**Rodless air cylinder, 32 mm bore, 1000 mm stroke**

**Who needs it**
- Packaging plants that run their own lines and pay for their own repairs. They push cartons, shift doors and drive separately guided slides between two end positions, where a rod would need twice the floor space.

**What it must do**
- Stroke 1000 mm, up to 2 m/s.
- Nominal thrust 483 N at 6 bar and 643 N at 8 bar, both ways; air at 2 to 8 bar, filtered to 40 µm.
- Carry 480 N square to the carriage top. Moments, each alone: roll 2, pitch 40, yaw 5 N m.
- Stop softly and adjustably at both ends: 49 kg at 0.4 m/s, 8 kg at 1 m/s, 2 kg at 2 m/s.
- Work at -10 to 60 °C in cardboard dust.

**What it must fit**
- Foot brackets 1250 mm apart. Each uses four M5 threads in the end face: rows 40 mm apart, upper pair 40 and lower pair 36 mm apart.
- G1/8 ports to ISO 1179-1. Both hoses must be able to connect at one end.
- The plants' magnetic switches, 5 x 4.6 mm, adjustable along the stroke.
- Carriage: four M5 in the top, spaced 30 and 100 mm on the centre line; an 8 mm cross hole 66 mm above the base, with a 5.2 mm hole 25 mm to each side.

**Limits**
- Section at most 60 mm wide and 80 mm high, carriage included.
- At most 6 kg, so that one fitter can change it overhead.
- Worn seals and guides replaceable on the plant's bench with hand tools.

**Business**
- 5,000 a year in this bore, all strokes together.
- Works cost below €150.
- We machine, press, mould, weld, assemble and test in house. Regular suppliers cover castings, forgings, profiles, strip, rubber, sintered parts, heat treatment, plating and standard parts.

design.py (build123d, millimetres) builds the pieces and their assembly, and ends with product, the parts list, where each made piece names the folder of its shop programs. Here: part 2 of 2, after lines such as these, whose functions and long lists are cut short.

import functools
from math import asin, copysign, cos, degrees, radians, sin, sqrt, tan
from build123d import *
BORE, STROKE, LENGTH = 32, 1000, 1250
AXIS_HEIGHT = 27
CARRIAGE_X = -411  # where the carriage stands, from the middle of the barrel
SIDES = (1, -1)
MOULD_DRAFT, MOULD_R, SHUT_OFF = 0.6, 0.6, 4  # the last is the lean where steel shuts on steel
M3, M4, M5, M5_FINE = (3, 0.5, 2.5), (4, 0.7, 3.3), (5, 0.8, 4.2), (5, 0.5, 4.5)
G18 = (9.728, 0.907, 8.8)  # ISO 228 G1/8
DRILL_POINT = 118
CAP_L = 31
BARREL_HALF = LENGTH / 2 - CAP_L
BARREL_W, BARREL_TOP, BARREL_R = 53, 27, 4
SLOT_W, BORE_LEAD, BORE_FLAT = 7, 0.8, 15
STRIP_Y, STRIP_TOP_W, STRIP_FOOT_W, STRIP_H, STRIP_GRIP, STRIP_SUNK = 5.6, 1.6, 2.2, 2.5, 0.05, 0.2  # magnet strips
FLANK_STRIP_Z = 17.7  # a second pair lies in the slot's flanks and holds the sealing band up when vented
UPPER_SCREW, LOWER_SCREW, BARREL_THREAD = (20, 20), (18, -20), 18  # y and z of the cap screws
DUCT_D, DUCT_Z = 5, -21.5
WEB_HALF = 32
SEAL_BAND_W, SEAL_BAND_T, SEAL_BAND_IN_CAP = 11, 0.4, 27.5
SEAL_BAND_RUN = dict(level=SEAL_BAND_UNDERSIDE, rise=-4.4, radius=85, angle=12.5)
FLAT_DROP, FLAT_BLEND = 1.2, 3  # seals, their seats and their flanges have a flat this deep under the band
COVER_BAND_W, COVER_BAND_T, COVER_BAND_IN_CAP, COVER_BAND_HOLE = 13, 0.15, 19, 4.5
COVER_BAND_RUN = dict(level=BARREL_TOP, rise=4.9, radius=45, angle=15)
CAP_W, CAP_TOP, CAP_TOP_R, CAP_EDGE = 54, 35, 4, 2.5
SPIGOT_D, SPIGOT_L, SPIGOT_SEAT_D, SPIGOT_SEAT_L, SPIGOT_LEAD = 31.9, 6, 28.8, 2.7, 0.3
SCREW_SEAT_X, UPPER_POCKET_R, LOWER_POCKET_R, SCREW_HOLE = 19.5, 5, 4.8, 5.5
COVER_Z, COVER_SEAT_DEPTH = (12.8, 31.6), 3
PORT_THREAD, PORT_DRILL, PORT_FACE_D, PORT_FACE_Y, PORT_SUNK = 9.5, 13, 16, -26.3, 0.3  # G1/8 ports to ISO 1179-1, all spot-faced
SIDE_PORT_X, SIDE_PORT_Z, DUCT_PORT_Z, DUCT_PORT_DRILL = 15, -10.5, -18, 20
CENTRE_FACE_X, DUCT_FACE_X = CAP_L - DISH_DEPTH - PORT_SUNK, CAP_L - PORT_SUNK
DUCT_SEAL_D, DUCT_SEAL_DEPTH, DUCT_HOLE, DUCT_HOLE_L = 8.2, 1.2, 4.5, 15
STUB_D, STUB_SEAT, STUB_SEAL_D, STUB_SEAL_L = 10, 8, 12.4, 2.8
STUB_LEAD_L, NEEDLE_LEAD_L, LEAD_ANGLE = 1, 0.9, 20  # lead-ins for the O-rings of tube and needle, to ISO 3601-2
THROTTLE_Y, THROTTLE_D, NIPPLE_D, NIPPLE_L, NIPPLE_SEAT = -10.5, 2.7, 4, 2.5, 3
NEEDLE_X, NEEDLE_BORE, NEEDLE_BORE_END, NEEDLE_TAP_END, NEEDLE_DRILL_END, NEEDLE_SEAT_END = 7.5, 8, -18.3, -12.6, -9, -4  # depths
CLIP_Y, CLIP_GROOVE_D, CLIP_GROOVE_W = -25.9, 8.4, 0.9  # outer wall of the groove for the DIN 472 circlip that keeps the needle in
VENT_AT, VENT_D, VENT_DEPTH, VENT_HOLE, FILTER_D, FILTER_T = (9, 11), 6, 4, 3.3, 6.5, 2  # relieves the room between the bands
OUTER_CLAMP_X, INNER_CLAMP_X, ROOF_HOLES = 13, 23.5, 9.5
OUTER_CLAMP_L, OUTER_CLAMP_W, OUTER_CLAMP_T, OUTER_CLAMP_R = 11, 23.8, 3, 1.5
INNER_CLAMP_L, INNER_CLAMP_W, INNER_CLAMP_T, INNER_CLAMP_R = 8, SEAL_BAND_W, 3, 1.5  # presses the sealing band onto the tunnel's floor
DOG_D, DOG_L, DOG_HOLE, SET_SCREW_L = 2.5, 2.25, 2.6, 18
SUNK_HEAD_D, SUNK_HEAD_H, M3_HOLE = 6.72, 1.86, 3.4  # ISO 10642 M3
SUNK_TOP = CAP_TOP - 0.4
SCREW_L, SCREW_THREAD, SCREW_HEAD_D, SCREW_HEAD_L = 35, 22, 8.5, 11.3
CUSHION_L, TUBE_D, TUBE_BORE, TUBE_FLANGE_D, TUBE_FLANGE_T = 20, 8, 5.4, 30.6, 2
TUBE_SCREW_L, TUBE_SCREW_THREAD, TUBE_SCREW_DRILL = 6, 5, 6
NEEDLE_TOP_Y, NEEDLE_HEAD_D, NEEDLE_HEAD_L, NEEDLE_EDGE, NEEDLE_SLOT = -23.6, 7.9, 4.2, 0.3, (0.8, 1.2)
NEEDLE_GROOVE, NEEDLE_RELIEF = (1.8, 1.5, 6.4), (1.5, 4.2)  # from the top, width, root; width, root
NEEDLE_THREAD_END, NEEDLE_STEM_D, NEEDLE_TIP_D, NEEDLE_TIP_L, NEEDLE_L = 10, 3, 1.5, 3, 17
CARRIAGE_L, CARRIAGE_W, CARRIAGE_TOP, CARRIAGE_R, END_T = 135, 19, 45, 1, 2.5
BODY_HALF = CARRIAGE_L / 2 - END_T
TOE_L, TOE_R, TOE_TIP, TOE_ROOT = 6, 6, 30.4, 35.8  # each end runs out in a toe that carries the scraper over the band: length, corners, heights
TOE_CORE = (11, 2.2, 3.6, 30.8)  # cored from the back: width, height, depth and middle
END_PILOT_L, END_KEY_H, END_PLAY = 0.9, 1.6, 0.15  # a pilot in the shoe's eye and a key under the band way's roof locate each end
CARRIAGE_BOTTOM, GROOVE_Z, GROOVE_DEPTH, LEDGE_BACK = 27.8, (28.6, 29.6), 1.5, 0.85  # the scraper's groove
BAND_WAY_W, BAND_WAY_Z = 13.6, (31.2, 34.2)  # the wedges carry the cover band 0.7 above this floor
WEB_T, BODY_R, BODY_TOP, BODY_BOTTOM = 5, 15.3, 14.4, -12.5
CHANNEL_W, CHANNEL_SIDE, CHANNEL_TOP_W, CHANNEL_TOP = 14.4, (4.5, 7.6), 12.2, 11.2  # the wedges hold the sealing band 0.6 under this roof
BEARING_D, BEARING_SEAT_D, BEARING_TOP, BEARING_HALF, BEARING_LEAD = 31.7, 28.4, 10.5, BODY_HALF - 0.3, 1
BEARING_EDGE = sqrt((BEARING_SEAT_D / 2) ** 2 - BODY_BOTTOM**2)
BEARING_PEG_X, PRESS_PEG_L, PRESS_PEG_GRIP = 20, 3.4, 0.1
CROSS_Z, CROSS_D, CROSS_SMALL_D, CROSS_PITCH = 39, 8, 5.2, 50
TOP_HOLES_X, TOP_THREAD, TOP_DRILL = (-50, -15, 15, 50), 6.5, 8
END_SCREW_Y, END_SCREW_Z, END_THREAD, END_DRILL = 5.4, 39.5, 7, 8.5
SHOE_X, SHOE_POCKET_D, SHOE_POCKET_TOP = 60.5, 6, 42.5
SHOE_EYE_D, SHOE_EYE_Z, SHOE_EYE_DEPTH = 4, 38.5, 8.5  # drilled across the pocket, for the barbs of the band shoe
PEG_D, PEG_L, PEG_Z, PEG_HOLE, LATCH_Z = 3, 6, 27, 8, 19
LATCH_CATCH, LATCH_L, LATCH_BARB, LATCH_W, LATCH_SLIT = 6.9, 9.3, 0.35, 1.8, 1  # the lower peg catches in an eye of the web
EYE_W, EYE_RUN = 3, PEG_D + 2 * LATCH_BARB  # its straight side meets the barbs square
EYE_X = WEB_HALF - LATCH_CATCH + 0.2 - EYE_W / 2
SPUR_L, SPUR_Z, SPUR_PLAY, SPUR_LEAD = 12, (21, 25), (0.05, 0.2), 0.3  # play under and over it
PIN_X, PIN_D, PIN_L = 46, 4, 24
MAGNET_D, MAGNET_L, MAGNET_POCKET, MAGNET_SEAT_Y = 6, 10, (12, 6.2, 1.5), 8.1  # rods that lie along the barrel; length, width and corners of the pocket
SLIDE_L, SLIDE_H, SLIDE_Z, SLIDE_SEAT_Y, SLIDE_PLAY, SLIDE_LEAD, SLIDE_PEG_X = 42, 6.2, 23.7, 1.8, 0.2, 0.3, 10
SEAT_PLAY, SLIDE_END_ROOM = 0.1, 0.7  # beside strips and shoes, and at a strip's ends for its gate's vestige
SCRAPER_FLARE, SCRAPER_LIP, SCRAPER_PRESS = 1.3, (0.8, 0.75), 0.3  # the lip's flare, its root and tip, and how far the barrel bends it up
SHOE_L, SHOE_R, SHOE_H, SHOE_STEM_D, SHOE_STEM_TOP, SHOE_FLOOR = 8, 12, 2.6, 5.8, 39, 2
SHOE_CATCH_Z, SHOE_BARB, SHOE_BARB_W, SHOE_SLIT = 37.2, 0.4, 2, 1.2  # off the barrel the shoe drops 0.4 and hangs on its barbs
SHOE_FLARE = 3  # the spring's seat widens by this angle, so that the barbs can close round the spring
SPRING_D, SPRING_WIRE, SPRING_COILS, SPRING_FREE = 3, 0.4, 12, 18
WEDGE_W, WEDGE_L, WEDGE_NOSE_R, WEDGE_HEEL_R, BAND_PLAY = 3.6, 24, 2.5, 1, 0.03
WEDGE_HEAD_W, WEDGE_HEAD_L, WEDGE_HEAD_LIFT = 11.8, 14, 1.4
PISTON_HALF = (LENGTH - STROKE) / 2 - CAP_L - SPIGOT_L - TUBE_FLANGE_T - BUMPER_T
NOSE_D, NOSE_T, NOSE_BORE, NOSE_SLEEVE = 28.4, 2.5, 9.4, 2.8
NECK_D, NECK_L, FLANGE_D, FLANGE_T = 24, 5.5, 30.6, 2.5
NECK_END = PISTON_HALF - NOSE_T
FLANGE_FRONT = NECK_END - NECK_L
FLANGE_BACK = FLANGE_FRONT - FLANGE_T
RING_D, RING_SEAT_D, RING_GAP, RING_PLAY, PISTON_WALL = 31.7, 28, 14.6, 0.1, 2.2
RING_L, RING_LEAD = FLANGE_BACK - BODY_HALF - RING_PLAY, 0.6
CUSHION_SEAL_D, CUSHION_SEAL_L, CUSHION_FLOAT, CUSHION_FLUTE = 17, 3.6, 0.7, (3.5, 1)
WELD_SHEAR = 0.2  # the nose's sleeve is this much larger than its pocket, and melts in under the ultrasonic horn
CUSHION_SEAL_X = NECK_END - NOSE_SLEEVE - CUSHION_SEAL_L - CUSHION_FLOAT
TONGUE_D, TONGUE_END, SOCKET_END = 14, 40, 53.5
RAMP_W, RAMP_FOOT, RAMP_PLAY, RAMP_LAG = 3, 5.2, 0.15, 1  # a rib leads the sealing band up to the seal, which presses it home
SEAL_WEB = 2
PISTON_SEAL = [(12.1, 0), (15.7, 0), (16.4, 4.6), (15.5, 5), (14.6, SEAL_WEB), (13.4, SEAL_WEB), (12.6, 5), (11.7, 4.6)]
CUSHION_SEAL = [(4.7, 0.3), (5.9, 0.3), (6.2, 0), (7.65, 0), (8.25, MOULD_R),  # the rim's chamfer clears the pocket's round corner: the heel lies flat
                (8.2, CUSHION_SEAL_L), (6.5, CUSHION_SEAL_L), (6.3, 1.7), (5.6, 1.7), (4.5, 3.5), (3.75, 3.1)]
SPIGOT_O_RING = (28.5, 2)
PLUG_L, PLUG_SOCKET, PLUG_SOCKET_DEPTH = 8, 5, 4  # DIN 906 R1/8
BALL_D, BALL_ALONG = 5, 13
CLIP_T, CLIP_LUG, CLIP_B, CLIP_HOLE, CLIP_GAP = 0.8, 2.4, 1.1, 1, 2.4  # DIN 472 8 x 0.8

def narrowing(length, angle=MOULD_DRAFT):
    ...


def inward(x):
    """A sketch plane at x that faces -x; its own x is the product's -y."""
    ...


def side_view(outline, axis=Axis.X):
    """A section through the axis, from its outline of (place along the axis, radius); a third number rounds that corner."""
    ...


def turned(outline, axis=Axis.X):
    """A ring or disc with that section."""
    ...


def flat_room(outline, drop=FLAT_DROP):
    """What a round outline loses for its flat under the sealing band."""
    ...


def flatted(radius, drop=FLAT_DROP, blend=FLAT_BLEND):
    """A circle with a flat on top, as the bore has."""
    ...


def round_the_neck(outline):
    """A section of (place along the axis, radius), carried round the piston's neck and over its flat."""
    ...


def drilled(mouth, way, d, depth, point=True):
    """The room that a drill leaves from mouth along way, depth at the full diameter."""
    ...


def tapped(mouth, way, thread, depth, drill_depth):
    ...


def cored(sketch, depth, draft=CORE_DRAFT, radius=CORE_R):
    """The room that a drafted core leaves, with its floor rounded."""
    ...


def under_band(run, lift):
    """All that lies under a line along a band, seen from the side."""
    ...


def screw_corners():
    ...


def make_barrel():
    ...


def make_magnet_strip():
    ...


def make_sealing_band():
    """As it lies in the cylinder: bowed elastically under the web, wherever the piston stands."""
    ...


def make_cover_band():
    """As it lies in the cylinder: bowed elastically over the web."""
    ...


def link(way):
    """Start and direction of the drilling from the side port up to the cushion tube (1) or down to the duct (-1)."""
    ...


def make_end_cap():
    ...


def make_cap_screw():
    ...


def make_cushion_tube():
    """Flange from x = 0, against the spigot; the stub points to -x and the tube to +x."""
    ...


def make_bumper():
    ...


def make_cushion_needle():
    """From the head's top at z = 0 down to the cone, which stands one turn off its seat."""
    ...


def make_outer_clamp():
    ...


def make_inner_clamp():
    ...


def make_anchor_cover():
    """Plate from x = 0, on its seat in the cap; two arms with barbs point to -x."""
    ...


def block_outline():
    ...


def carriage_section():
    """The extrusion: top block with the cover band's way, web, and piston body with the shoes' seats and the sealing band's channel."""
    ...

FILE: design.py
def make_carriage():
    section = Plane.YZ * carriage_section()
    with BuildPart() as carriage:
        extrude(section, amount=BODY_HALF, both=True)
        for end in SIDES:
            way = (-end, 0, 0)
            with BuildSketch(Plane.YZ.offset(end * WEB_HALF)):  # beyond the web the bands run back to the slot
                with Locations((0, CHANNEL_SIDE[1] - 1)):
                    Rectangle(CHANNEL_W, BORE / 2, align=(Align.CENTER, Align.MIN))
                with Locations((0, BAND_WAY_Z[1])):
                    Rectangle(BAND_WAY_W, BAND_WAY_Z[1] - BORE / 2, align=(Align.CENTER, Align.MAX))
            extrude(amount=end * BODY_HALF, mode=Mode.SUBTRACT)
            with BuildSketch(Plane.YZ.offset(end * WEB_HALF)):
                with Locations((0, sum(SPUR_Z) / 2)):
                    Rectangle(WEB_T, SPUR_Z[1] - SPUR_Z[0])
            extrude(amount=end * SPUR_L)
            add([drilled((end * WEB_HALF, 0, z), way, PEG_D, PEG_HOLE) for z in (LATCH_Z, PEG_Z)], mode=Mode.SUBTRACT)
            for y in SIDES:
                add(tapped((end * BODY_HALF, y * END_SCREW_Y, END_SCREW_Z), way, M3, END_THREAD, END_DRILL), mode=Mode.SUBTRACT)
            add(drilled((end * SHOE_X, 0, BAND_WAY_Z[1]), (0, 0, 1), SHOE_POCKET_D, SHOE_POCKET_TOP - BAND_WAY_Z[1], point=False), mode=Mode.SUBTRACT)
            add(drilled((end * BODY_HALF, 0, SHOE_EYE_Z), way, SHOE_EYE_D, SHOE_EYE_DEPTH, point=False), mode=Mode.SUBTRACT)
        for x in TOP_HOLES_X:
            add(tapped((x, 0, CARRIAGE_TOP), (0, 0, -1), M5, TOP_THREAD, TOP_DRILL), mode=Mode.SUBTRACT)
        with Locations(Plane.XZ):
            with Locations((0, CROSS_Z)):
                Hole(CROSS_D / 2)
            with Locations([(x * CROSS_PITCH / 2, CROSS_Z) for x in SIDES]):
                Hole(CROSS_SMALL_D / 2)
            with Locations([(x * PIN_X, 0) for x in SIDES]):
                Hole(PIN_D / 2)
            with Locations([(x * along, z) for along, z in ((BEARING_PEG_X, 0), (SLIDE_PEG_X, SLIDE_Z)) for x in SIDES]):
                Hole(PEG_D / 2)
        with BuildSketch(Plane.XZ):
            with Locations([(x * EYE_X, LATCH_Z) for x in SIDES]):
                SlotCenterToCenter(EYE_RUN, EYE_W, rotation=90)
        extrude(amount=WEB_T, both=True, mode=Mode.SUBTRACT)
        for side in SIDES:
            with BuildSketch(Plane.XZ.offset(side * MAGNET_SEAT_Y)):
                RectangleRounded(*MAGNET_POCKET)
            extrude(amount=side * BODY_R, mode=Mode.SUBTRACT)
            with BuildSketch(Plane.XZ.offset(side * SLIDE_SEAT_Y)):
                with Locations((0, SLIDE_Z)):
                    SlotOverall(SLIDE_L + 2 * SLIDE_END_ROOM, SLIDE_H + 2 * SEAT_PLAY)
            extrude(amount=side * WEB_T, mode=Mode.SUBTRACT)
    return carriage.part


def foot_outline(out):
    """The carriage's foot from toe to toe, seen from above, and that much further out."""
    with BuildSketch() as foot:
        RectangleRounded(CARRIAGE_L + 2 * (TOE_L + out), CARRIAGE_W + 2 * out, TOE_R + out)
    return foot.sketch


def make_carriage_end():
    """A plate from x = 0, against the carriage. It sweeps out into a toe."""
    face, tip, lean = Plane.YZ * block_outline(), END_T + TOE_L, narrowing(END_T + TOE_L)
    low, high = GROOVE_Z
    with BuildSketch(Plane.XZ) as sweep_out:
        with BuildLine():
            cove = RadiusArc((END_T, TOE_ROOT), (tip, TOE_TIP), -1.2 * TOE_L)
            Polyline(cove @ 1, (tip, high + lean), (0, high), (0, TOE_ROOT), cove @ 0)
        make_face()
    neck = side_view([(0, low - 0.2), (tip, low - 0.2), (tip, high + 0.4), (0, high + 0.4)])
    ledge = side_view([(0, CARRIAGE_BOTTOM), (tip, CARRIAGE_BOTTOM + lean), (tip, low - lean), (0, low)])
    layers = [(sweep_out.sketch, foot_outline(0)), (neck, foot_outline(-GROOVE_DEPTH)), (ledge, foot_outline(-LEDGE_BACK))]
    width, height, depth, middle = TOE_CORE
    with BuildSketch(Plane.YZ) as hollow:
        with Locations((0, middle)):
            RectangleRounded(width, height, 1)
    with BuildPart() as end:
        extrude(face, amount=END_T)
        with Locations((0, 0, TOE_ROOT)):
            Box(END_T, CARRIAGE_W, CARRIAGE_TOP, align=(Align.MIN, Align.CENTER, Align.MAX), mode=Mode.SUBTRACT)
        for side, plan in layers:
            with BuildPart():
                extrude(side, amount=CARRIAGE_W, both=True)
                extrude(Pos(-BODY_HALF, 0, 0) * plan, amount=CARRIAGE_TOP, mode=Mode.INTERSECT)
        add(cored(hollow.sketch, depth), mode=Mode.SUBTRACT)
        with BuildSketch(inward(0)):
            with Locations((0, SHOE_EYE_Z)):
                Circle(SHOE_EYE_D / 2 - END_PLAY)
            with Locations((0, BAND_WAY_Z[1] - END_PLAY - END_KEY_H / 2)):
                SlotOverall(BAND_WAY_W - 2 * END_PLAY, END_KEY_H)
        extrude(amount=END_PILOT_L)
        chamfer(end.edges().group_by(Axis.X)[0], END_PILOT_L / 3)
        with Locations(Plane.YZ.offset(END_T)):
            with Locations([(y * END_SCREW_Y, END_SCREW_Z) for y in SIDES]):
                CounterSinkHole(M3_HOLE / 2, SUNK_HEAD_D / 2, END_T, 90)
    return end.part


def make_scraper():
    """A frame from z = 0, where its flared lip wipes the barrel; its tongue lies in the carriage's groove."""
    (root, tip), (low, high) = SCRAPER_LIP, (z - BARREL_TOP + SCRAPER_PRESS for z in GROOVE_Z)
    outside, inside = [(0, SCRAPER_FLARE), (low, 0), (high, 0)], [(0, SCRAPER_FLARE - tip), (low, -root)]
    with BuildPart() as scraper:
        for levels, mode in ((outside, Mode.ADD), (inside, Mode.SUBTRACT)):
            loft([Pos(0, 0, z) * foot_outline(out) for z, out in levels], ruled=True, mode=mode)
        extrude(foot_outline(-GROOVE_DEPTH), amount=high, mode=Mode.SUBTRACT)
    return scraper.part


def press_peg(x, y):
    """A peg that points to -y from that place, tight in a hole of the carriage."""
    peg = (PEG_D + PRESS_PEG_GRIP) / 2
    return Plane((x, y, 0), z_dir=(0, -1, 0)) * turned([(-0.5, 0), (-0.5, peg), (PRESS_PEG_L - 0.6, peg), (PRESS_PEG_L, peg - 0.4), (PRESS_PEG_L, 0)], Axis.Z)


def make_slide_strip():
    """From its seat in the web at y = 0 out to its running face."""
    with BuildPart() as strip:
        with BuildSketch(Plane.XZ):
            SlotOverall(SLIDE_L, SLIDE_H)
        extrude(amount=SLIDE_SEAT_Y + SLIDE_PLAY - SLOT_W / 2)
        chamfer(strip.faces().sort_by(Axis.Y)[-1].edges(), SLIDE_LEAD)
        add(press_peg(SLIDE_PEG_X, 0))
    return strip.part


def make_piston_shoe():
    """A shell on the piston body's side, from under it up to the ledge; it shuts the sensing magnet in."""
    inner, outer, land = BEARING_SEAT_D / 2, BEARING_D / 2, BEARING_HALF - BEARING_LEAD
    with BuildPart() as shoe:
        add(turned([(-BEARING_HALF, inner), (-land, outer), (land, outer), (BEARING_HALF, inner)]))
        with Locations((0, BEARING_EDGE, BEARING_TOP)):
            Box(CARRIAGE_L, BORE, BORE, align=(Align.CENTER, Align.MIN, Align.MAX), mode=Mode.INTERSECT)
        add([press_peg(x * BEARING_PEG_X, inner) for x in SIDES])
    return shoe.part


def make_band_wedge():
    """From the web's end at x = 0: its back carries the cover band, its keel bears on the sealing band, and its notch on the web's spur."""
    back, keel = under_band(COVER_BAND_RUN, -BAND_PLAY), under_band(SEAL_BAND_RUN, SEAL_BAND_T + BAND_PLAY)
    low, high = SPUR_Z[0] - SPUR_PLAY[0], SPUR_Z[1] + SPUR_PLAY[1]
    with BuildSketch(Plane.XZ) as fin:
        with Locations((-WEB_HALF, 0)):
            add(back)
            add(keel, mode=Mode.SUBTRACT)
        Rectangle(WEDGE_L, CARRIAGE_TOP, align=Align.MIN, mode=Mode.INTERSECT)
        fillet(fin.vertices().group_by(Axis.X)[-1], WEDGE_NOSE_R)
        fillet(fin.vertices().group_by(Axis.X)[0], WEDGE_HEEL_R)
        with Locations((0, (low + high) / 2)):
            RectangleRounded(2 * (SPUR_L + MOULD_R), high - low, MOULD_R, mode=Mode.SUBTRACT)
        chamfer([fin.vertices().sort_by_distance((0, z))[0] for z in (low, high)], SPUR_LEAD)
    with BuildSketch(Plane.XZ) as head:
        with Locations((-WEB_HALF, 0)):
            add(back)
        with Locations((WEDGE_HEEL_R, BARREL_TOP + WEDGE_HEAD_LIFT)):
            Rectangle(WEDGE_HEAD_L, CARRIAGE_TOP, align=Align.MIN, mode=Mode.INTERSECT)
        chamfer(head.vertices().sort_by(Axis.Y)[-1], WEDGE_HEEL_R / 2)
    peg, barb = PEG_D / 2 - 0.05, PEG_D / 2 + LATCH_BARB
    with BuildPart() as latch:
        add(turned([(0, 0), (0, peg), (-LATCH_CATCH, peg), (-LATCH_CATCH, barb), (-LATCH_CATCH - 0.4, barb), (-LATCH_L, peg - 0.3), (-LATCH_L, 0)]))
        Box(2 * LATCH_L, LATCH_W, 2 * PEG_D, mode=Mode.INTERSECT)
        with BuildSketch(Plane.XZ):
            with Locations((-LATCH_L, 0)):
                SlotOverall(2 * LATCH_L - 1, LATCH_SLIT)
        extrude(amount=PEG_D, both=True, mode=Mode.SUBTRACT)
    with BuildPart() as wedge:
        extrude(fin.sketch, amount=WEDGE_W / 2, dir=(0, -1, 0))
        with BuildSketch(Plane.XZ.offset(WEDGE_W / 2)):
            add(head.sketch_local)
        extrude(amount=(WEDGE_HEAD_W - WEDGE_W) / 2, taper=2 * MOULD_DRAFT)
        mirror(about=Plane.XZ)
        with Locations((0, 0, PEG_Z)):
            add(turned([(0, 0), (0, peg), (0.6 - PEG_L, peg), (-PEG_L, peg - 0.4), (-PEG_L, 0)]))
        with Locations((0, 0, LATCH_Z)):
            add(latch.part)
    return wedge.part


def make_band_shoe():
    """From z = 0, where it rides on the cover band; its hollow stem holds the spring, and is slit so that its barbs snap into the carriage."""
    top, catch = (z - BARREL_TOP - COVER_BAND_T for z in (SHOE_STEM_TOP, SHOE_CATCH_Z))
    stem, seat, barb = SHOE_STEM_D / 2, SPRING_D / 2 + 0.2, SHOE_POCKET_D / 2 + SHOE_BARB
    with BuildPart() as barbs:
        add(turned([(catch, 0), (catch, barb), (catch + 0.3, barb), (top, stem - 0.3), (top, 0)], Axis.Z))
        Box(SHOE_L, SHOE_BARB_W, 2 * top, mode=Mode.INTERSECT)
    with BuildPart() as shoe:
        with BuildSketch(Plane.XZ):
            Circle(SHOE_R, align=(Align.CENTER, Align.MIN))
            Rectangle(SHOE_L, SHOE_H, align=(Align.CENTER, Align.MIN), mode=Mode.INTERSECT)
        extrude(amount=COVER_BAND_W / 2 + 0.1, taper=MOULD_DRAFT)
        mirror(about=Plane.XZ)
        add(turned([(SHOE_FLOOR, 0), (SHOE_FLOOR, stem), (top - 0.3, stem), (top, stem - 0.3), (top, 0)], Axis.Z))
        add(barbs.part)
        add(turned([(SHOE_FLOOR, 0), (SHOE_FLOOR, seat), (top, seat + narrowing(top - SHOE_FLOOR, SHOE_FLARE)), (top, 0)], Axis.Z), mode=Mode.SUBTRACT)
        with BuildSketch(Plane.XZ):
            with Locations((0, top)):
                SlotOverall(2 * (top - SHOE_H - 0.5), SHOE_SLIT, rotation=90)
        extrude(amount=SHOE_STEM_D, both=True, mode=Mode.SUBTRACT)
    return shoe.part


SPRING_SEAT = BARREL_TOP + COVER_BAND_T + SHOE_FLOOR
SPRING_FITTED = SHOE_POCKET_TOP - SPRING_SEAT


def make_shoe_spring():
    with BuildPart() as spring:
        with BuildSketch():
            Circle(SPRING_D / 2)
            Circle(SPRING_D / 2 - SPRING_WIRE, mode=Mode.SUBTRACT)
        extrude(amount=SPRING_FITTED)
    return spring.part


def make_piston_end():
    """In the carriage's coordinates: neck for the cup seal, seat for the wear ring, cushion socket, tongue and band ramp."""
    neck, pocket, seat, tongue, socket = NECK_D / 2, CUSHION_SEAL_D / 2, RING_SEAT_D / 2, TONGUE_D / 2, NOSE_BORE / 2
    plate, wall = CUSHION_SEAL_X - 2, SOCKET_END - 2
    under = Plane.XZ * Pos(RAMP_LAG, 0) * under_band(SEAL_BAND_RUN, -RAMP_PLAY)
    seal_seat = [(NECK_END, neck - narrowing(NECK_L)), (FLANGE_FRONT, neck, MOULD_R), (FLANGE_FRONT, FLANGE_D / 2 - 0.05), (FLANGE_BACK, FLANGE_D / 2)]
    with BuildPart() as ramp:
        with BuildSketch(inward(FLANGE_BACK)):
            with Locations((0, RAMP_FOOT)):
                Rectangle(RAMP_W, BORE, align=(Align.CENTER, Align.MIN))
        extrude(amount=FLANGE_BACK - TONGUE_END - 0.5, taper=MOULD_DRAFT)
        extrude(under, amount=SEAL_BAND_W, both=True, mode=Mode.INTERSECT)
    with BuildPart() as end:
        add(turned([(SOCKET_END, 0), (SOCKET_END, socket - narrowing(CUSHION_SEAL_X - SOCKET_END), MOULD_R), (CUSHION_SEAL_X, socket),
                    (CUSHION_SEAL_X, pocket - narrowing(NECK_END - CUSHION_SEAL_X), MOULD_R), (NECK_END, pocket, MOULD_R),
                    *seal_seat, (FLANGE_BACK, seat, MOULD_R), (BODY_HALF, seat - narrowing(FLANGE_BACK - BODY_HALF)),
                    (BODY_HALF, seat - PISTON_WALL), (plate, seat - PISTON_WALL - 0.1, MOULD_R), (plate, tongue + narrowing(plate - BODY_HALF), MOULD_R),
                    (TONGUE_END + 0.5, tongue - narrowing(BODY_HALF - TONGUE_END - 0.5)), (TONGUE_END, tongue - 0.8), (TONGUE_END, socket),
                    (wall, socket - narrowing(wall - TONGUE_END), MOULD_R), (wall, 0)]))
        add(flat_room([*seal_seat, (FLANGE_BACK - MOULD_R, FLANGE_D / 2)]), mode=Mode.SUBTRACT)  # the neck's flat keys the seal
        with BuildSketch(inward(FLANGE_BACK)):  # keys in the wear ring's gap
            with Locations([(y * (RING_GAP / 2 - RING_PLAY - PISTON_WALL / 2), seat - 1.8) for y in SIDES]):
                Rectangle(PISTON_WALL, 2)
        extrude(amount=FLANGE_BACK - BODY_HALF, taper=MOULD_DRAFT)
        add(ramp.part)
        with Locations(Plane.XZ):
            with Locations((PIN_X, 0)):
                Hole(PIN_D / 2)
    return end.part


def make_piston_nose():
    """Disc from x = 0; its sleeve points to -x and holds the cushion seal in."""
    disc, sleeve = NOSE_D / 2, (CUSHION_SEAL_D + WELD_SHEAR) / 2
    with BuildPart() as nose:
        add(turned([(0, disc), (NOSE_T - 0.5, disc - 0.05), (NOSE_T, disc - 0.5), (NOSE_T, NOSE_BORE / 2 + 1), (NOSE_T - 1, NOSE_BORE / 2),
                    (0, NOSE_BORE / 2), (0, sleeve - 1.9, MOULD_R), (-NOSE_SLEEVE, sleeve - 1.8), (-NOSE_SLEEVE, sleeve - 0.3),
                    (0.4 - NOSE_SLEEVE, sleeve - narrowing(NOSE_SLEEVE)), (0, sleeve, MOULD_R)]))
    return nose.part


def make_piston_seal():
    """A cup seal with a flat, which presses the sealing band onto its seat."""
    with BuildPart() as cup:
        add(round_the_neck([(x, r, 0.5) if x == SEAL_WEB else (x, r) for r, x in reversed(PISTON_SEAL)]))
    return cup.part


def make_cushion_seal():
    """A check ring: trapped air seats its heel and closes its lip on the tube; the supply lifts it and passes through the flutes."""
    (width, depth), rim = CUSHION_FLUTE, max(r for r, _ in CUSHION_SEAL)
    with BuildPart() as seal:
        add(turned([(x, r) for r, x in reversed(CUSHION_SEAL)]))
        for start, reach in ((0, depth), (CUSHION_SEAL_L - depth, 2 * depth + 0.3)):  # along the rim, then across its end
            with BuildSketch(Plane.YZ.offset(start)):
                with PolarLocations(rim, 4, 45):
                    Rectangle(2 * reach, width)
            extrude(amount=CUSHION_SEAL_L, taper=-MOULD_DRAFT, mode=Mode.SUBTRACT)
    return seal.part


def ring_gap():
    with BuildPart() as gap:
        with BuildSketch(inward(RING_L)):
            Rectangle(RING_GAP + 2 * narrowing(RING_L, SHUT_OFF), BORE + 1, align=(Align.CENTER, Align.MIN))
        extrude(amount=RING_L, taper=SHUT_OFF)
    return gap.part


def make_wear_ring():
    """Open at the top, where the sealing band starts to dip."""
    outer, inner = RING_D / 2, RING_SEAT_D / 2
    with BuildPart() as ring:
        add(turned([(0, inner), (0, outer - 0.4), (RING_LEAD, outer - narrowing(RING_L - 2 * RING_LEAD)), (RING_L - RING_LEAD, outer),
                    (RING_L, outer - 0.4), (RING_L, inner + narrowing(RING_L), MOULD_R)]))
        add(ring_gap(), mode=Mode.SUBTRACT)
    return ring.part


# ---------------------------------------------------------------- bought parts


def o_ring(bore, cord):
    with BuildPart() as ring:
        Torus((bore + cord) / 2, cord / 2)
    return ring.part


def make_spigot_o_ring():
    """As it lies on the spigot, drawn straight over the flat."""
    bore, cord = SPIGOT_O_RING
    path = Rot(0, 0, 90) * flatted((bore + cord) / 2, blend=FLAT_BLEND + cord / 2).wire()
    with BuildPart() as ring:
        with BuildSketch(Plane.XZ):
            with Locations(((bore + cord) / 2, 0)):
                Circle(cord / 2)
        sweep(path=path)
    return ring.part


def disc(d, high):
    with BuildPart() as part:
        Cylinder(d / 2, high, align=(Align.CENTER, Align.CENTER, Align.MIN))
        chamfer(part.edges().filter_by(GeomType.CIRCLE), 0.2)
    return part.part


def make_needle_circlip():
    outer = CLIP_GROOVE_D / 2
    reach, across = outer - CLIP_LUG + CLIP_HOLE, CLIP_GAP / 2 + CLIP_HOLE
    turn = asin(across / reach)
    with BuildPart() as ring:
        with BuildSketch() as flat:
            Circle(outer + CLIP_B)
            with Locations((0, -0.2 * CLIP_B)):
                Circle(outer - 0.8 * CLIP_B, mode=Mode.SUBTRACT)  # off centre: the ring thins towards its lugs
            with Locations(Rot(0, 0, degrees(turn))):
                with Locations((-CLIP_GAP / 4, -outer)):
                    Rectangle(2 * CLIP_HOLE + CLIP_GAP / 2, 2 * CLIP_LUG)
            mirror(about=Plane.YZ)
            Circle(outer, mode=Mode.INTERSECT)
            Rectangle(CLIP_GAP, 2 * outer, align=(Align.CENTER, Align.MAX), mode=Mode.SUBTRACT)
            fillet(flat.vertices(), 0.2 * CLIP_B)
            with Locations([(side * across, -reach * cos(turn)) for side in SIDES]):
                Circle(CLIP_HOLE / 2, mode=Mode.SUBTRACT)  # for the pliers
        extrude(amount=CLIP_T)
    return ring.part


def make_blanking_ball():
    with BuildPart() as ball:
        Sphere(BALL_D / 2)
    return ball.part


def sunk_screw(length):
    with BuildPart() as screw:
        add(turned([(0, 0), (0, SUNK_HEAD_D / 2), (-SUNK_HEAD_H, M3[0] / 2), (0.3 - length, M3[0] / 2), (-length, M3[0] / 2 - 0.3), (-length, 0)], Axis.Z))
        with BuildSketch():
            RegularPolygon(1, 6, major_radius=False)
        extrude(amount=-1.3, mode=Mode.SUBTRACT)
    return screw.part


def make_set_screw():
    with BuildPart() as screw:
        shoulder = DOG_L - SET_SCREW_L
        add(turned([(0, 0), (0, M4[0] / 2 - 0.3), (-0.3, M4[0] / 2), (shoulder + 0.3, M4[0] / 2), (shoulder, M4[0] / 2 - 0.3), (shoulder, DOG_D / 2),
                    (-SET_SCREW_L, DOG_D / 2), (-SET_SCREW_L, 0)], Axis.Z))
        with BuildSketch():
            RegularPolygon(1, 6, major_radius=False)
        extrude(amount=-2.5, mode=Mode.SUBTRACT)
    return screw.part


def make_port_plug():
    with BuildPart() as plug:
        Cylinder(G18[0] / 2, PLUG_L, align=(Align.CENTER, Align.CENTER, Align.MAX))
        chamfer(plug.edges().group_by(Axis.Z)[0] + plug.edges().group_by(Axis.Z)[-1], 0.6 * G18[1])
        with BuildSketch():
            RegularPolygon(PLUG_SOCKET / 2, 6, major_radius=False)
        extrude(amount=-PLUG_SOCKET_DEPTH, mode=Mode.SUBTRACT)
    return plug.part


def make_spring_pin():
    with BuildPart() as pin:
        with Locations((0, 0, -PIN_L / 2)):
            Cylinder(PIN_D / 2, PIN_L)
            chamfer(pin.edges().filter_by(GeomType.CIRCLE), 0.75, 0.4)
            Cylinder(PIN_D / 2 - 0.8, PIN_L, mode=Mode.SUBTRACT)
        with Locations((0, -PIN_D / 2, -PIN_L / 2)):
            Box(0.48, PIN_D, PIN_L, mode=Mode.SUBTRACT)
    return pin.part


def thread(size, start, end, male=False):
    return {"male": male, "d": size[0], "pitch": size[1], "from": list(start), "to": list(end)}


if __name__ == "__main__":
    bore = Pos(0, 0, AXIS_HEIGHT)
    middle = Pos(CARRIAGE_X, 0, AXIS_HEIGHT)
    turns = [Rot(0, 0, 0), Rot(0, 0, 180)]  # number 1 of each pair is on the right
    caps = [bore * turn * Pos(BARREL_HALF, 0, 0) for turn in turns]
    ends = [middle * turn for turn in turns]
    outward, sideways = Rot(0, 90, 0), Rot(90, 0, 0)  # turn a part's z to +x, and to -y
    tube_at = Pos(-SPIGOT_L, 0, 0) * Rot(0, 0, 180)
    needle_at = Pos(NEEDLE_X, NEEDLE_TOP_Y, 0) * sideways
    centre_port = Pos(CENTRE_FACE_X, 0, 0) * outward
    duct_port = Pos(DUCT_FACE_X, 0, DUCT_PORT_Z) * outward
    side_port = Pos(SIDE_PORT_X, PORT_FACE_Y, SIDE_PORT_Z) * sideways
    link_start, link_way = link(-1)

    end_cap, cap_screw, tube, bumper, needle = make_end_cap(), make_cap_screw(), make_cushion_tube(), make_bumper(), make_cushion_needle()
    outer_clamp, inner_clamp, cover, plug, set_screw = make_outer_clamp(), make_inner_clamp(), make_anchor_cover(), make_port_plug(), make_set_screw()
    carriage_end, slide, wedge, shoe, spring = make_carriage_end(), make_slide_strip(), make_band_wedge(), make_band_shoe(), make_shoe_spring()
    piston_end, nose, piston_seal, cushion_seal = make_piston_end(), make_piston_nose(), make_piston_seal(), make_cushion_seal()
    wear_ring, pin, strip, end_screw, band_screw = make_wear_ring(), make_spring_pin(), make_magnet_strip(), sunk_screw(8), sunk_screw(12)
    piston_shoe, circlip, spigot_ring = make_piston_shoe(), make_needle_circlip(), make_spigot_o_ring()

    assembly = Compound(children=[
        bore * make_barrel(),  # Barrel-1
        *[bore * Pos(0, y * STRIP_Y, BARREL_TOP) * strip for y in SIDES],  # Magnet strip
        *[bore * Pos(0, y * SLOT_W / 2, FLANK_STRIP_Z) * Rot(y * 90, 0, 0) * strip for y in SIDES],  # Magnet strip
        middle * make_sealing_band(),  # Sealing band-1
        middle * make_cover_band(),  # Cover band-1
        *[cap * end_cap for cap in caps],  # End cap
        *[cap * Pos(SCREW_SEAT_X, y, z) * outward * cap_screw for cap in caps for y, z in screw_corners()],  # Cap screw
        *[cap * tube_at * tube for cap in caps],  # Cushion tube
        *[cap * tube_at * Pos(TUBE_FLANGE_T, THROTTLE_Y, 0) * outward * sunk_screw(TUBE_SCREW_L) for cap in caps],  # Tube screw
        *[cap * tube_at * Pos(TUBE_FLANGE_T, 0, 0) * bumper for cap in caps],  # Bumper
        *[cap * needle_at * needle for cap in caps],  # Cushion needle
        *[cap * needle_at * Pos(0, 0, -NEEDLE_GROOVE[0] - NEEDLE_GROOVE[1] / 2) * o_ring(6.2, 1) for cap in caps],  # Needle O-ring
        *[cap * Pos(NEEDLE_X, CLIP_Y + CLIP_T, 0) * sideways * circlip for cap in caps],  # Needle circlip
        *[cap * Pos(SPIGOT_SEAT_L / 2 - SPIGOT_L, 0, 0) * outward * spigot_ring for cap in caps],  # Spigot O-ring
        *[cap * Pos((STUB_SEAL_L + STUB_LEAD_L) / 2 - SPIGOT_L, 0, 0) * outward * o_ring(9.8, 1.5) for cap in caps],  # Tube O-ring
        *[cap * Pos(DUCT_SEAL_DEPTH / 2, 0, DUCT_Z) * outward * o_ring(5, 1.5) for cap in caps],  # Duct O-ring
        *[place * plug for place in (caps[0] * centre_port, caps[1] * centre_port, caps[1] * duct_port, caps[1] * side_port)],  # Port plug
        caps[0] * Pos(link_start + link_way * BALL_ALONG) * make_blanking_ball(),  # Blanking ball-1

        *[cap * Pos(*VENT_AT, CAP_TOP - VENT_DEPTH) * disc(FILTER_D, FILTER_T) for cap in caps],  # Vent filter
        *[cap * Pos(INNER_CLAMP_X, 0, BORE_FLAT) * inner_clamp for cap in caps],  # Inner clamp
        *[cap * Pos(INNER_CLAMP_X, 0, BORE_FLAT + INNER_CLAMP_T + SET_SCREW_L - DOG_L) * set_screw for cap in caps],  # Set screw
        *[cap * Pos(OUTER_CLAMP_X, 0, BARREL_TOP - OUTER_CLAMP_T) * outer_clamp for cap in caps],  # Outer clamp
        *[cap * Pos(OUTER_CLAMP_X, 0, SUNK_TOP) * band_screw for cap in caps],  # Band screw
        *[cap * Pos(CAP_L - COVER_SEAT_DEPTH, 0, sum(COVER_Z) / 2) * cover for cap in caps],  # Anchor cover
        middle * make_carriage(),  # Carriage-1
        middle * Pos(0, 0, BARREL_TOP - SCRAPER_PRESS) * make_scraper(),  # Scraper-1
        *[end * Pos(BODY_HALF, 0, 0) * carriage_end for end in ends],  # Carriage end
        *[end * Pos(BODY_HALF + END_T, y * END_SCREW_Y, END_SCREW_Z) * outward * end_screw for end in ends for y in SIDES],  # End screw
        *[end * Pos(0, SLIDE_SEAT_Y, SLIDE_Z) * slide for end in ends],  # Slide strip
        *[end * piston_shoe for end in ends],  # Piston shoe
        *[end * Pos(WEB_HALF, 0, 0) * wedge for end in ends],  # Band wedge
        *[end * Pos(SHOE_X, 0, BARREL_TOP + COVER_BAND_T + 0.03) * shoe for end in ends],  # Band shoe
        *[end * Pos(SHOE_X, 0, SPRING_SEAT) * spring for end in ends],  # Shoe spring
        *[middle * Pos(-MAGNET_L / 2, y * (MAGNET_SEAT_Y + MAGNET_D / 2), 0) * outward * disc(MAGNET_D, MAGNET_L) for y in SIDES],  # Sensing magnet
        *[end * piston_end for end in ends],  # Piston end
        *[end * Pos(NECK_END, 0, 0) * nose for end in ends],  # Piston nose
        *[end * Pos(FLANGE_FRONT, 0, 0) * piston_seal for end in ends],  # Piston seal
        *[end * Pos(CUSHION_SEAL_X, 0, 0) * cushion_seal for end in ends],  # Cushion seal
        *[end * Pos(BODY_HALF + RING_PLAY / 2, 0, 0) * wear_ring for end in ends],  # Wear ring
        *[end * Pos(PIN_X, -PIN_L / 2, 0) * sideways * Rot(0, 0, 90) * pin for end in ends],  # Spring pin
    ])

    def made(folder, material, finish, **more):
        return {"folder": folder, "material": material, "finish": finish, **more}

    def cap_steps(n, out):
        """Fits out one cap on the bench; out is 1 on the right and -1 on the left."""
        inside, side = [-out, 0, 0], [0, -out, 0]
        steps = [{"put": [f"End cap-{n}"]},
                 {"put": [f"Spigot O-ring-{n}", f"Tube O-ring-{n}", f"Duct O-ring-{n}"], "from": inside, "travel": 15},
                 {"put": [f"Cushion tube-{n}"], "from": inside, "travel": 15},
                 {"put": [f"Tube screw-{n}"], "from": inside, "travel": 10},
                 {"put": [f"Bumper-{n}"], "from": inside, "travel": 40},
                 {"group": f"needle {n}", "steps": [{"put": [f"Cushion needle-{n}"]}, {"put": [f"Needle O-ring-{n}"], "from": side, "travel": 10}]},
                 {"put": [f"@needle {n}"], "from": side, "travel": 25},
                 {"put": [f"Needle circlip-{n}"], "from": side, "travel": 5},
                 {"put": [f"Vent filter-{n}"], "from": [0, 0, 1], "travel": 10}]
        if out > 0:
            return [*steps, {"put": ["Blanking ball-1"], "from": list(-link_way), "travel": 30}, {"put": ["Port plug-1"], "from": [1, 0, 0], "travel": 15}]
        return [*steps, {"put": ["Port plug-2", "Port plug-3"], "from": [-1, 0, 0], "travel": 15}, {"put": ["Port plug-4"], "from": side, "travel": 15}]

    def carriage_steps(n, out):
        """Fits out one end of the carriage."""
        way = [out, 0, 0]
        return [{"put": [f"Band wedge-{n}"], "from": way, "travel": 45},
                {"put": [f"Shoe spring-{n}"], "from": [0, 0, -1], "travel": 60},
                {"put": [f"Band shoe-{n}"], "path": [[0, 0, -11], [15 * out, 0, 0]]},
                {"put": [f"Carriage end-{n}"], "from": way, "travel": 10},
                {"put": [f"End screw-{2 * n - 1}", f"End screw-{2 * n}"], "from": way, "travel": 12},
                {"group": f"piston {n}", "steps": [
                    {"put": [f"Piston end-{n}"]},
                    {"put": [f"Piston seal-{n}", f"Cushion seal-{n}"], "from": way, "travel": 12},
                    {"put": [f"Piston nose-{n}"], "from": way, "travel": 8},
                    {"put": [f"Wear ring-{n}"], "from": [-out, 0, 0], "travel": 40}]},
                {"put": [f"@piston {n}"], "from": way, "travel": 35},
                {"put": [f"Spring pin-{n}"], "from": [0, -out, 0], "travel": 30}]

    def flank_steps(n, out):
        """Fits out one side of the carriage; out is 1 at the back and -1 at the front."""
        return [{"put": [f"{name}-{n}"], "from": [0, out, 0], "travel": 15} for name in ("Slide strip", "Sensing magnet", "Piston shoe")]

    def closing_steps(n, out):
        """Mounts one cap and anchors the bands in it."""
        way, above = [out, 0, 0], [0, 0, 1]
        return [{"group": f"cap {n}", "steps": cap_steps(n, out)},
                {"put": [f"@cap {n}"], "from": way, "travel": 75},
                {"put": [f"Cap screw-{4 * n - k}" for k in (3, 2, 1, 0)], "from": way, "travel": 50},
                {"put": [f"Outer clamp-{n}"], "from": way, "travel": 30},
                {"put": [f"Band screw-{n}"], "from": above, "travel": 15},
                {"put": [f"Inner clamp-{n}"], "from": way, "travel": 15},
                {"put": [f"Set screw-{n}"], "from": above, "travel": 20},
                {"put": [f"Anchor cover-{n}"], "from": way, "travel": 15}]

    pairs = ((1, 1), (2, -1))
    moving = ["Carriage-1", "Scraper-1", *(f"End screw-{n}" for n in (1, 2, 3, 4)), *(f"{name}-{n}" for n in (1, 2) for name in (
        "Carriage end", "Slide strip", "Band wedge", "Band shoe", "Shoe spring", "Sensing magnet", "Piston end", "Piston nose",
        "Piston seal", "Cushion seal", "Wear ring", "Piston shoe", "Spring pin"))]
    left_stop, right_stop = -STROKE / 2 - CARRIAGE_X, STROKE / 2 - CARRIAGE_X
    seat_y = NEEDLE_DRILL_END + (M5_FINE[2] - THROTTLE_D) / 2 / tan(radians(DRILL_POINT / 2))
    cone_y = NEEDLE_TOP_Y + NEEDLE_L - NEEDLE_TIP_L * (THROTTLE_D - NEEDLE_TIP_D) / (NEEDLE_STEM_D - NEEDLE_TIP_D)
    needle_shut = round((seat_y - cone_y) / M5_FINE[1] * 360)
    needle_open = round((CLIP_Y + CLIP_T - NEEDLE_TOP_Y) / M5_FINE[1] * 360)
    cap_x, chamber_x = BARREL_HALF + SIDE_PORT_X, BARREL_HALF - 2 * CAP_L
    acetal, dark_acetal, urethane = "#e8e6dc plastic", "#101012 plastic", "#2f6fb0 plastic"

    product = {
        "name": "Rodless pneumatic cylinder 32 x 1000",
        "yearly": 5000,
        "pieces": {
            "Barrel": made("barrel", "aluminium 6063-T6", "anodised aluminium", threads=[
                thread(M5, (end * BARREL_HALF, y, z), (end * (BARREL_HALF - BARREL_THREAD), y, z)) for end in SIDES for y, z in screw_corners()]),
            "Sealing band": made("sealing_band", "stainless spring steel 301", "stainless steel", flexible=True),
            "Cover band": made("cover_band", "stainless spring steel 301", "stainless steel", flexible=True),
            "End cap": made("end_cap", "aluminium A380", "#9aa0a6 paint", threads=[
                thread(M5_FINE, (NEEDLE_X, NEEDLE_BORE_END, 0), (NEEDLE_X, NEEDLE_TAP_END, 0)),
                thread(G18, (CENTRE_FACE_X, 0, 0), (CENTRE_FACE_X - PORT_THREAD, 0, 0)),
                thread(G18, (DUCT_FACE_X, 0, DUCT_PORT_Z), (DUCT_FACE_X - PORT_THREAD, 0, DUCT_PORT_Z)),
                thread(G18, (SIDE_PORT_X, PORT_FACE_Y, SIDE_PORT_Z), (SIDE_PORT_X, PORT_FACE_Y + PORT_THREAD, SIDE_PORT_Z))]),
            "Cap screw": made("cap_screw", "bolt steel 23MnB4", "zinc steel", threads=[thread(M5, (0, 0, SCREW_THREAD - SCREW_L), (0, 0, -SCREW_L), male=True)]),
            "Cushion tube": made("cushion_tube", "acetal (POM)", acetal),
            "Bumper": made("bumper", "TPU", urethane),
            "Cushion needle": made("cushion_needle", "brass C360", "nickel", threads=[
                thread(M5_FINE, (0, 0, -NEEDLE_HEAD_L - NEEDLE_RELIEF[0]), (0, 0, -NEEDLE_THREAD_END), male=True)]),
            "Inner clamp": made("inner_clamp", "steel DC01", "zinc steel"),
            "Outer clamp": made("outer_clamp", "steel DC01", "zinc steel"),
            "Anchor cover": made("anchor_cover", "acetal (POM)", "#22262e plastic"),
            "Carriage": made("carriage", "aluminium 6063-T6", "anodised aluminium"),
            "Scraper": made("scraper", "TPU", dark_acetal),
            "Carriage end": made("carriage_end", "acetal (POM)", dark_acetal),
            "Slide strip": made("slide_strip", "acetal (POM)", acetal),
            "Piston shoe": made("piston_shoe", "acetal (POM)", acetal),
            "Band wedge": made("band_wedge", "acetal (POM)", acetal),
            "Band shoe": made("band_shoe", "acetal (POM)", acetal),
            "Shoe spring": made("shoe_spring", "stainless steel 304", "stainless steel"),
            "Piston end": made("piston_end", "acetal (POM)", "#b8281e plastic"),
            "Piston nose": made("piston_nose", "acetal (POM)", "#b8281e plastic"),
            "Piston seal": made("piston_seal", "TPU", urethane),
            "Cushion seal": made("cushion_seal", "TPU", urethane),
            "Wear ring": made("wear_ring", "acetal (POM)", acetal),
            "Magnet strip": {"bought": "flexible magnet strip, ferrite bonded in rubber, 2.3 x 2.3, cut to length", "material": "rubber", "finish": "#35322f plastic", "grams": 19},
            "Sensing magnet": {"bought": "MAGNET 6x10"},  # both north poles point right: 6 mT along the barrel at a switch, and side lobes of 1 mT
            "Needle O-ring": {"bought": "ORING 6.2x1"},
            "Needle circlip": {"bought": "bore circlip DIN 472 8 x 0.8, groove 8.4 x 0.9", "material": "spring steel", "finish": "zinc steel", "grams": 0.14, "flexible": True},
            "Spigot O-ring": {"bought": "ORING 28.5x2"},
            "Tube O-ring": {"bought": "ORING 9.8x1.5"},
            "Duct O-ring": {"bought": "ORING 5x1.5"},
            "Blanking ball": {"bought": "BALL 5"},
            "Tube screw": {"bought": "ISO10642 M3x6", "finish": "zinc steel"},
            "End screw": {"bought": "ISO10642 M3x8", "finish": "blackened steel"},
            "Band screw": {"bought": "ISO10642 M3x12", "finish": "zinc steel"},
            "Set screw": {"bought": "set screw DIN915 M4x18, dog point, hexagon socket 2", "material": "steel C45", "finish": "zinc steel", "grams": 1.4,
                          "threads": [thread(M4, (0, 0, 0), (0, 0, DOG_L - SET_SCREW_L), male=True)]},
            "Port plug": {"bought": "taper screw plug DIN906 R1/8, steel, hexagon socket 5", "material": "mild steel S235", "finish": "zinc steel", "grams": 3.6,
                          "threads": [thread(G18, (0, 0, 0), (0, 0, -PLUG_L), male=True)]},
            "Spring pin": {"bought": "slotted spring pin ISO 8752 4 x 24, heavy duty, 11.24 kN", "material": "spring steel", "finish": "oiled spring steel", "grams": 1.4},
            "Vent filter": {"bought": "felt filter disc 6.5 x 2", "material": "felt", "finish": dark_acetal, "grams": 0.03},
        },
        "bodies": {"barrel": ["Barrel-1"], "carriage": moving, **{f"needle {n}": [f"Cushion needle-{n}", f"Needle O-ring-{n}"] for n, _ in pairs}},
        # The sealing band's ends, their seats in the caps and the inner clamps are degreased before the band is drawn taut: the clamps hold by dry friction.
        # The cap screws are tightened crosswise to 3 N m, the set screws to 1.2. All but the cap screws take threadlocker, and the plugs thread sealant
        "joins": [
            ["Blanking ball-1", "End cap-1", "press"], *([f"Magnet strip-{n}", "Barrel-1", "snap"] for n in (1, 2, 3, 4)),
            *(join for n in (1, 2) for join in (
                [f"Bumper-{n}", f"Cushion tube-{n}", "snap"],
                [f"Vent filter-{n}", f"End cap-{n}", "press"], [f"Anchor cover-{n}", f"End cap-{n}", "snap"],
                [f"Band wedge-{n}", "Carriage-1", "snap"], [f"Sensing magnet-{n}", "Carriage-1", "glue"],
                [f"Band shoe-{n}", "Carriage-1", "snap"], [f"Needle circlip-{n}", f"End cap-{n}", "snap"],
                [f"Slide strip-{n}", "Carriage-1", "press"], [f"Piston shoe-{n}", "Carriage-1", "press"],
                [f"Piston nose-{n}", f"Piston end-{n}", "weld"], [f"Spring pin-{n}", "Carriage-1", "press"],
                [f"Spring pin-{n}", f"Piston end-{n}", "press"]))],
        "joints": [{"name": "stroke", "type": "slide", "on": "barrel", "moves": "carriage", "at": [CARRIAGE_X, 0, AXIS_HEIGHT], "axis": [1, 0, 0],
                    "range": [left_stop, right_stop]},
                   *({"name": f"cushion {n}", "type": "screw", "on": "barrel", "moves": f"needle {n}", "pitch": M5_FINE[1], "axis": [0, out, 0],
                      "at": [out * (BARREL_HALF + NEEDLE_X), out * NEEDLE_TAP_END, AXIS_HEIGHT], "range": [needle_open, needle_shut],
                      "holds_by": [f"Needle O-ring-{n}", f"End cap-{n}"]} for n, out in pairs)],
        "stops": [{"joint": "stroke", "at": right_stop, "between": ["Piston nose-1", "Bumper-1"]},
                  {"joint": "stroke", "at": left_stop, "between": ["Piston nose-2", "Bumper-2"]},
                  *({"joint": f"cushion {n}", "at": at, "between": [f"Cushion needle-{n}", f"{stop}-{n}"]}
                    for n, _ in pairs for at, stop in ((needle_shut, "End cap"), (needle_open, "Needle circlip")))],
        # Each band's bow is elastic and travels with the carriage: only wedges, ramps, piston seals, shoes and scraper touch the bands.
        "bends": [*(["Sealing band-1", copy] for copy in moving if copy.startswith(("Carriage-", "Band wedge", "Piston end", "Piston nose", "Piston seal"))),
                  *(["Cover band-1", copy] for copy in moving if copy.startswith(("Carriage", "Band", "Shoe", "Scraper")))],
        # Supply: air at 2 to 8 bar from the machine's 5/2 valve, with a dump valve as the stop circuit; the unit has no cable or board.
        # The right cap's side port feeds the right chamber. Its lower end port feeds the left one through the barrel's duct and
        # the left cap's links; the ball shuts the same link in the right cap. The machine's switches sense the piston's magnets.
        # The forces are the nominal bore's at 6 and 8 bar; the band's flat takes 1% and the seals' friction 10 to 15%. Full speed needs a hose at each end;
        # fed from one end, the duct limits it to about 1.5 m/s.
        "drives": [{"joint": "stroke", "by": ["Barrel-1", "Piston end-1"], "rated": 483, "peak": 643, "speed": 2000, "brake": False}],
        # The payload is the 480 N that the bearings carry, beside 2 N m of roll, 40 of pitch and 5 of yaw, each alone. A cushion takes 4 J:
        # 49 kg may arrive at 0.4 m/s, 8 kg at 1 m/s and 2 kg at 2 m/s; more needs the machine's shock absorbers. Upright it lifts 30 kg at 6 bar.
        "tools": [{"on": "Carriage-1", "at": [CARRIAGE_X, 0, AXIS_HEIGHT + CARRIAGE_TOP], "payload_kg": 49}],
        "order": [
            {"put": ["Barrel-1"]},
            {"put": ["Magnet strip-1", "Magnet strip-2"], "from": [0, 0, 1], "travel": 10},
            *({"put": [f"Magnet strip-{n + 2}"], "path": [[0, -out * SLOT_W / 2, 0], [0, 0, 15]]} for n, out in pairs),  # a roller spreads them into the flanks
            {"group": "runner", "steps": [
                {"put": ["Carriage-1"]},
                *(step for steps in (carriage_steps, flank_steps) for pair in pairs for step in steps(*pair)),
                {"put": ["Scraper-1"], "from": [0, 0, 1], "travel": 20}]},
            {"put": ["@runner"], "from": [-1, 0, 0], "travel": BARREL_HALF + CARRIAGE_X + PISTON_HALF + 5},
            # Both bands are threaded through the runner before it enters the bore, and it lays them on their seats as it is pushed along
            {"put": ["Sealing band-1"], "in_place": "threaded"},
            {"put": ["Cover band-1"], "in_place": "threaded"},
            *(step for pair in pairs for step in closing_steps(*pair))],
        "show": [{"move": {"stroke": left_stop}, "seconds": 0.6}, {"move": {"stroke": right_stop}, "seconds": 2},
                 {"move": {"stroke": left_stop}, "seconds": 2}, {"move": {"stroke": 0}, "seconds": 0.6}],
        # The machine holds it by feet on the M5 threads in both caps, and by supports in the barrel's grooves.
        "stands": False, "mounted": ["End cap-1", "End cap-2", "Barrel-1"],
        "carries": [{"on": ["Carriage-1"], "newtons": 480}],
        "spec": {
            "grams": 5100, "size": [LENGTH, CAP_W, AXIS_HEIGHT + CARRIAGE_TOP],
            "mates": [["End cap-1", "G1/8"], ["Carriage-1", "M5"], ["Cap screw-1", "M5"]],
            "loads": [{"in": "Barrel-1", "bar": 8}, {"in": "End cap-1", "bar": 8},
                      {"on": "Carriage-1", "newtons": 643, "way": [1, 0, 0], "at": [CARRIAGE_X, 0, AXIS_HEIGHT + CROSS_Z]}],  # at the driver's hole
            "flows": [{"of": "air", "bar": 8, "in": [cap_x, PORT_FACE_Y + 2, AXIS_HEIGHT + SIDE_PORT_Z], "out": [chamber_x, 0, AXIS_HEIGHT], "bore": 4},
                      {"of": "air", "bar": 8, "in": [LENGTH / 2 - 2, 0, AXIS_HEIGHT + DUCT_PORT_Z], "out": [-chamber_x, 0, AXIS_HEIGHT], "bore": 4}]},
    }
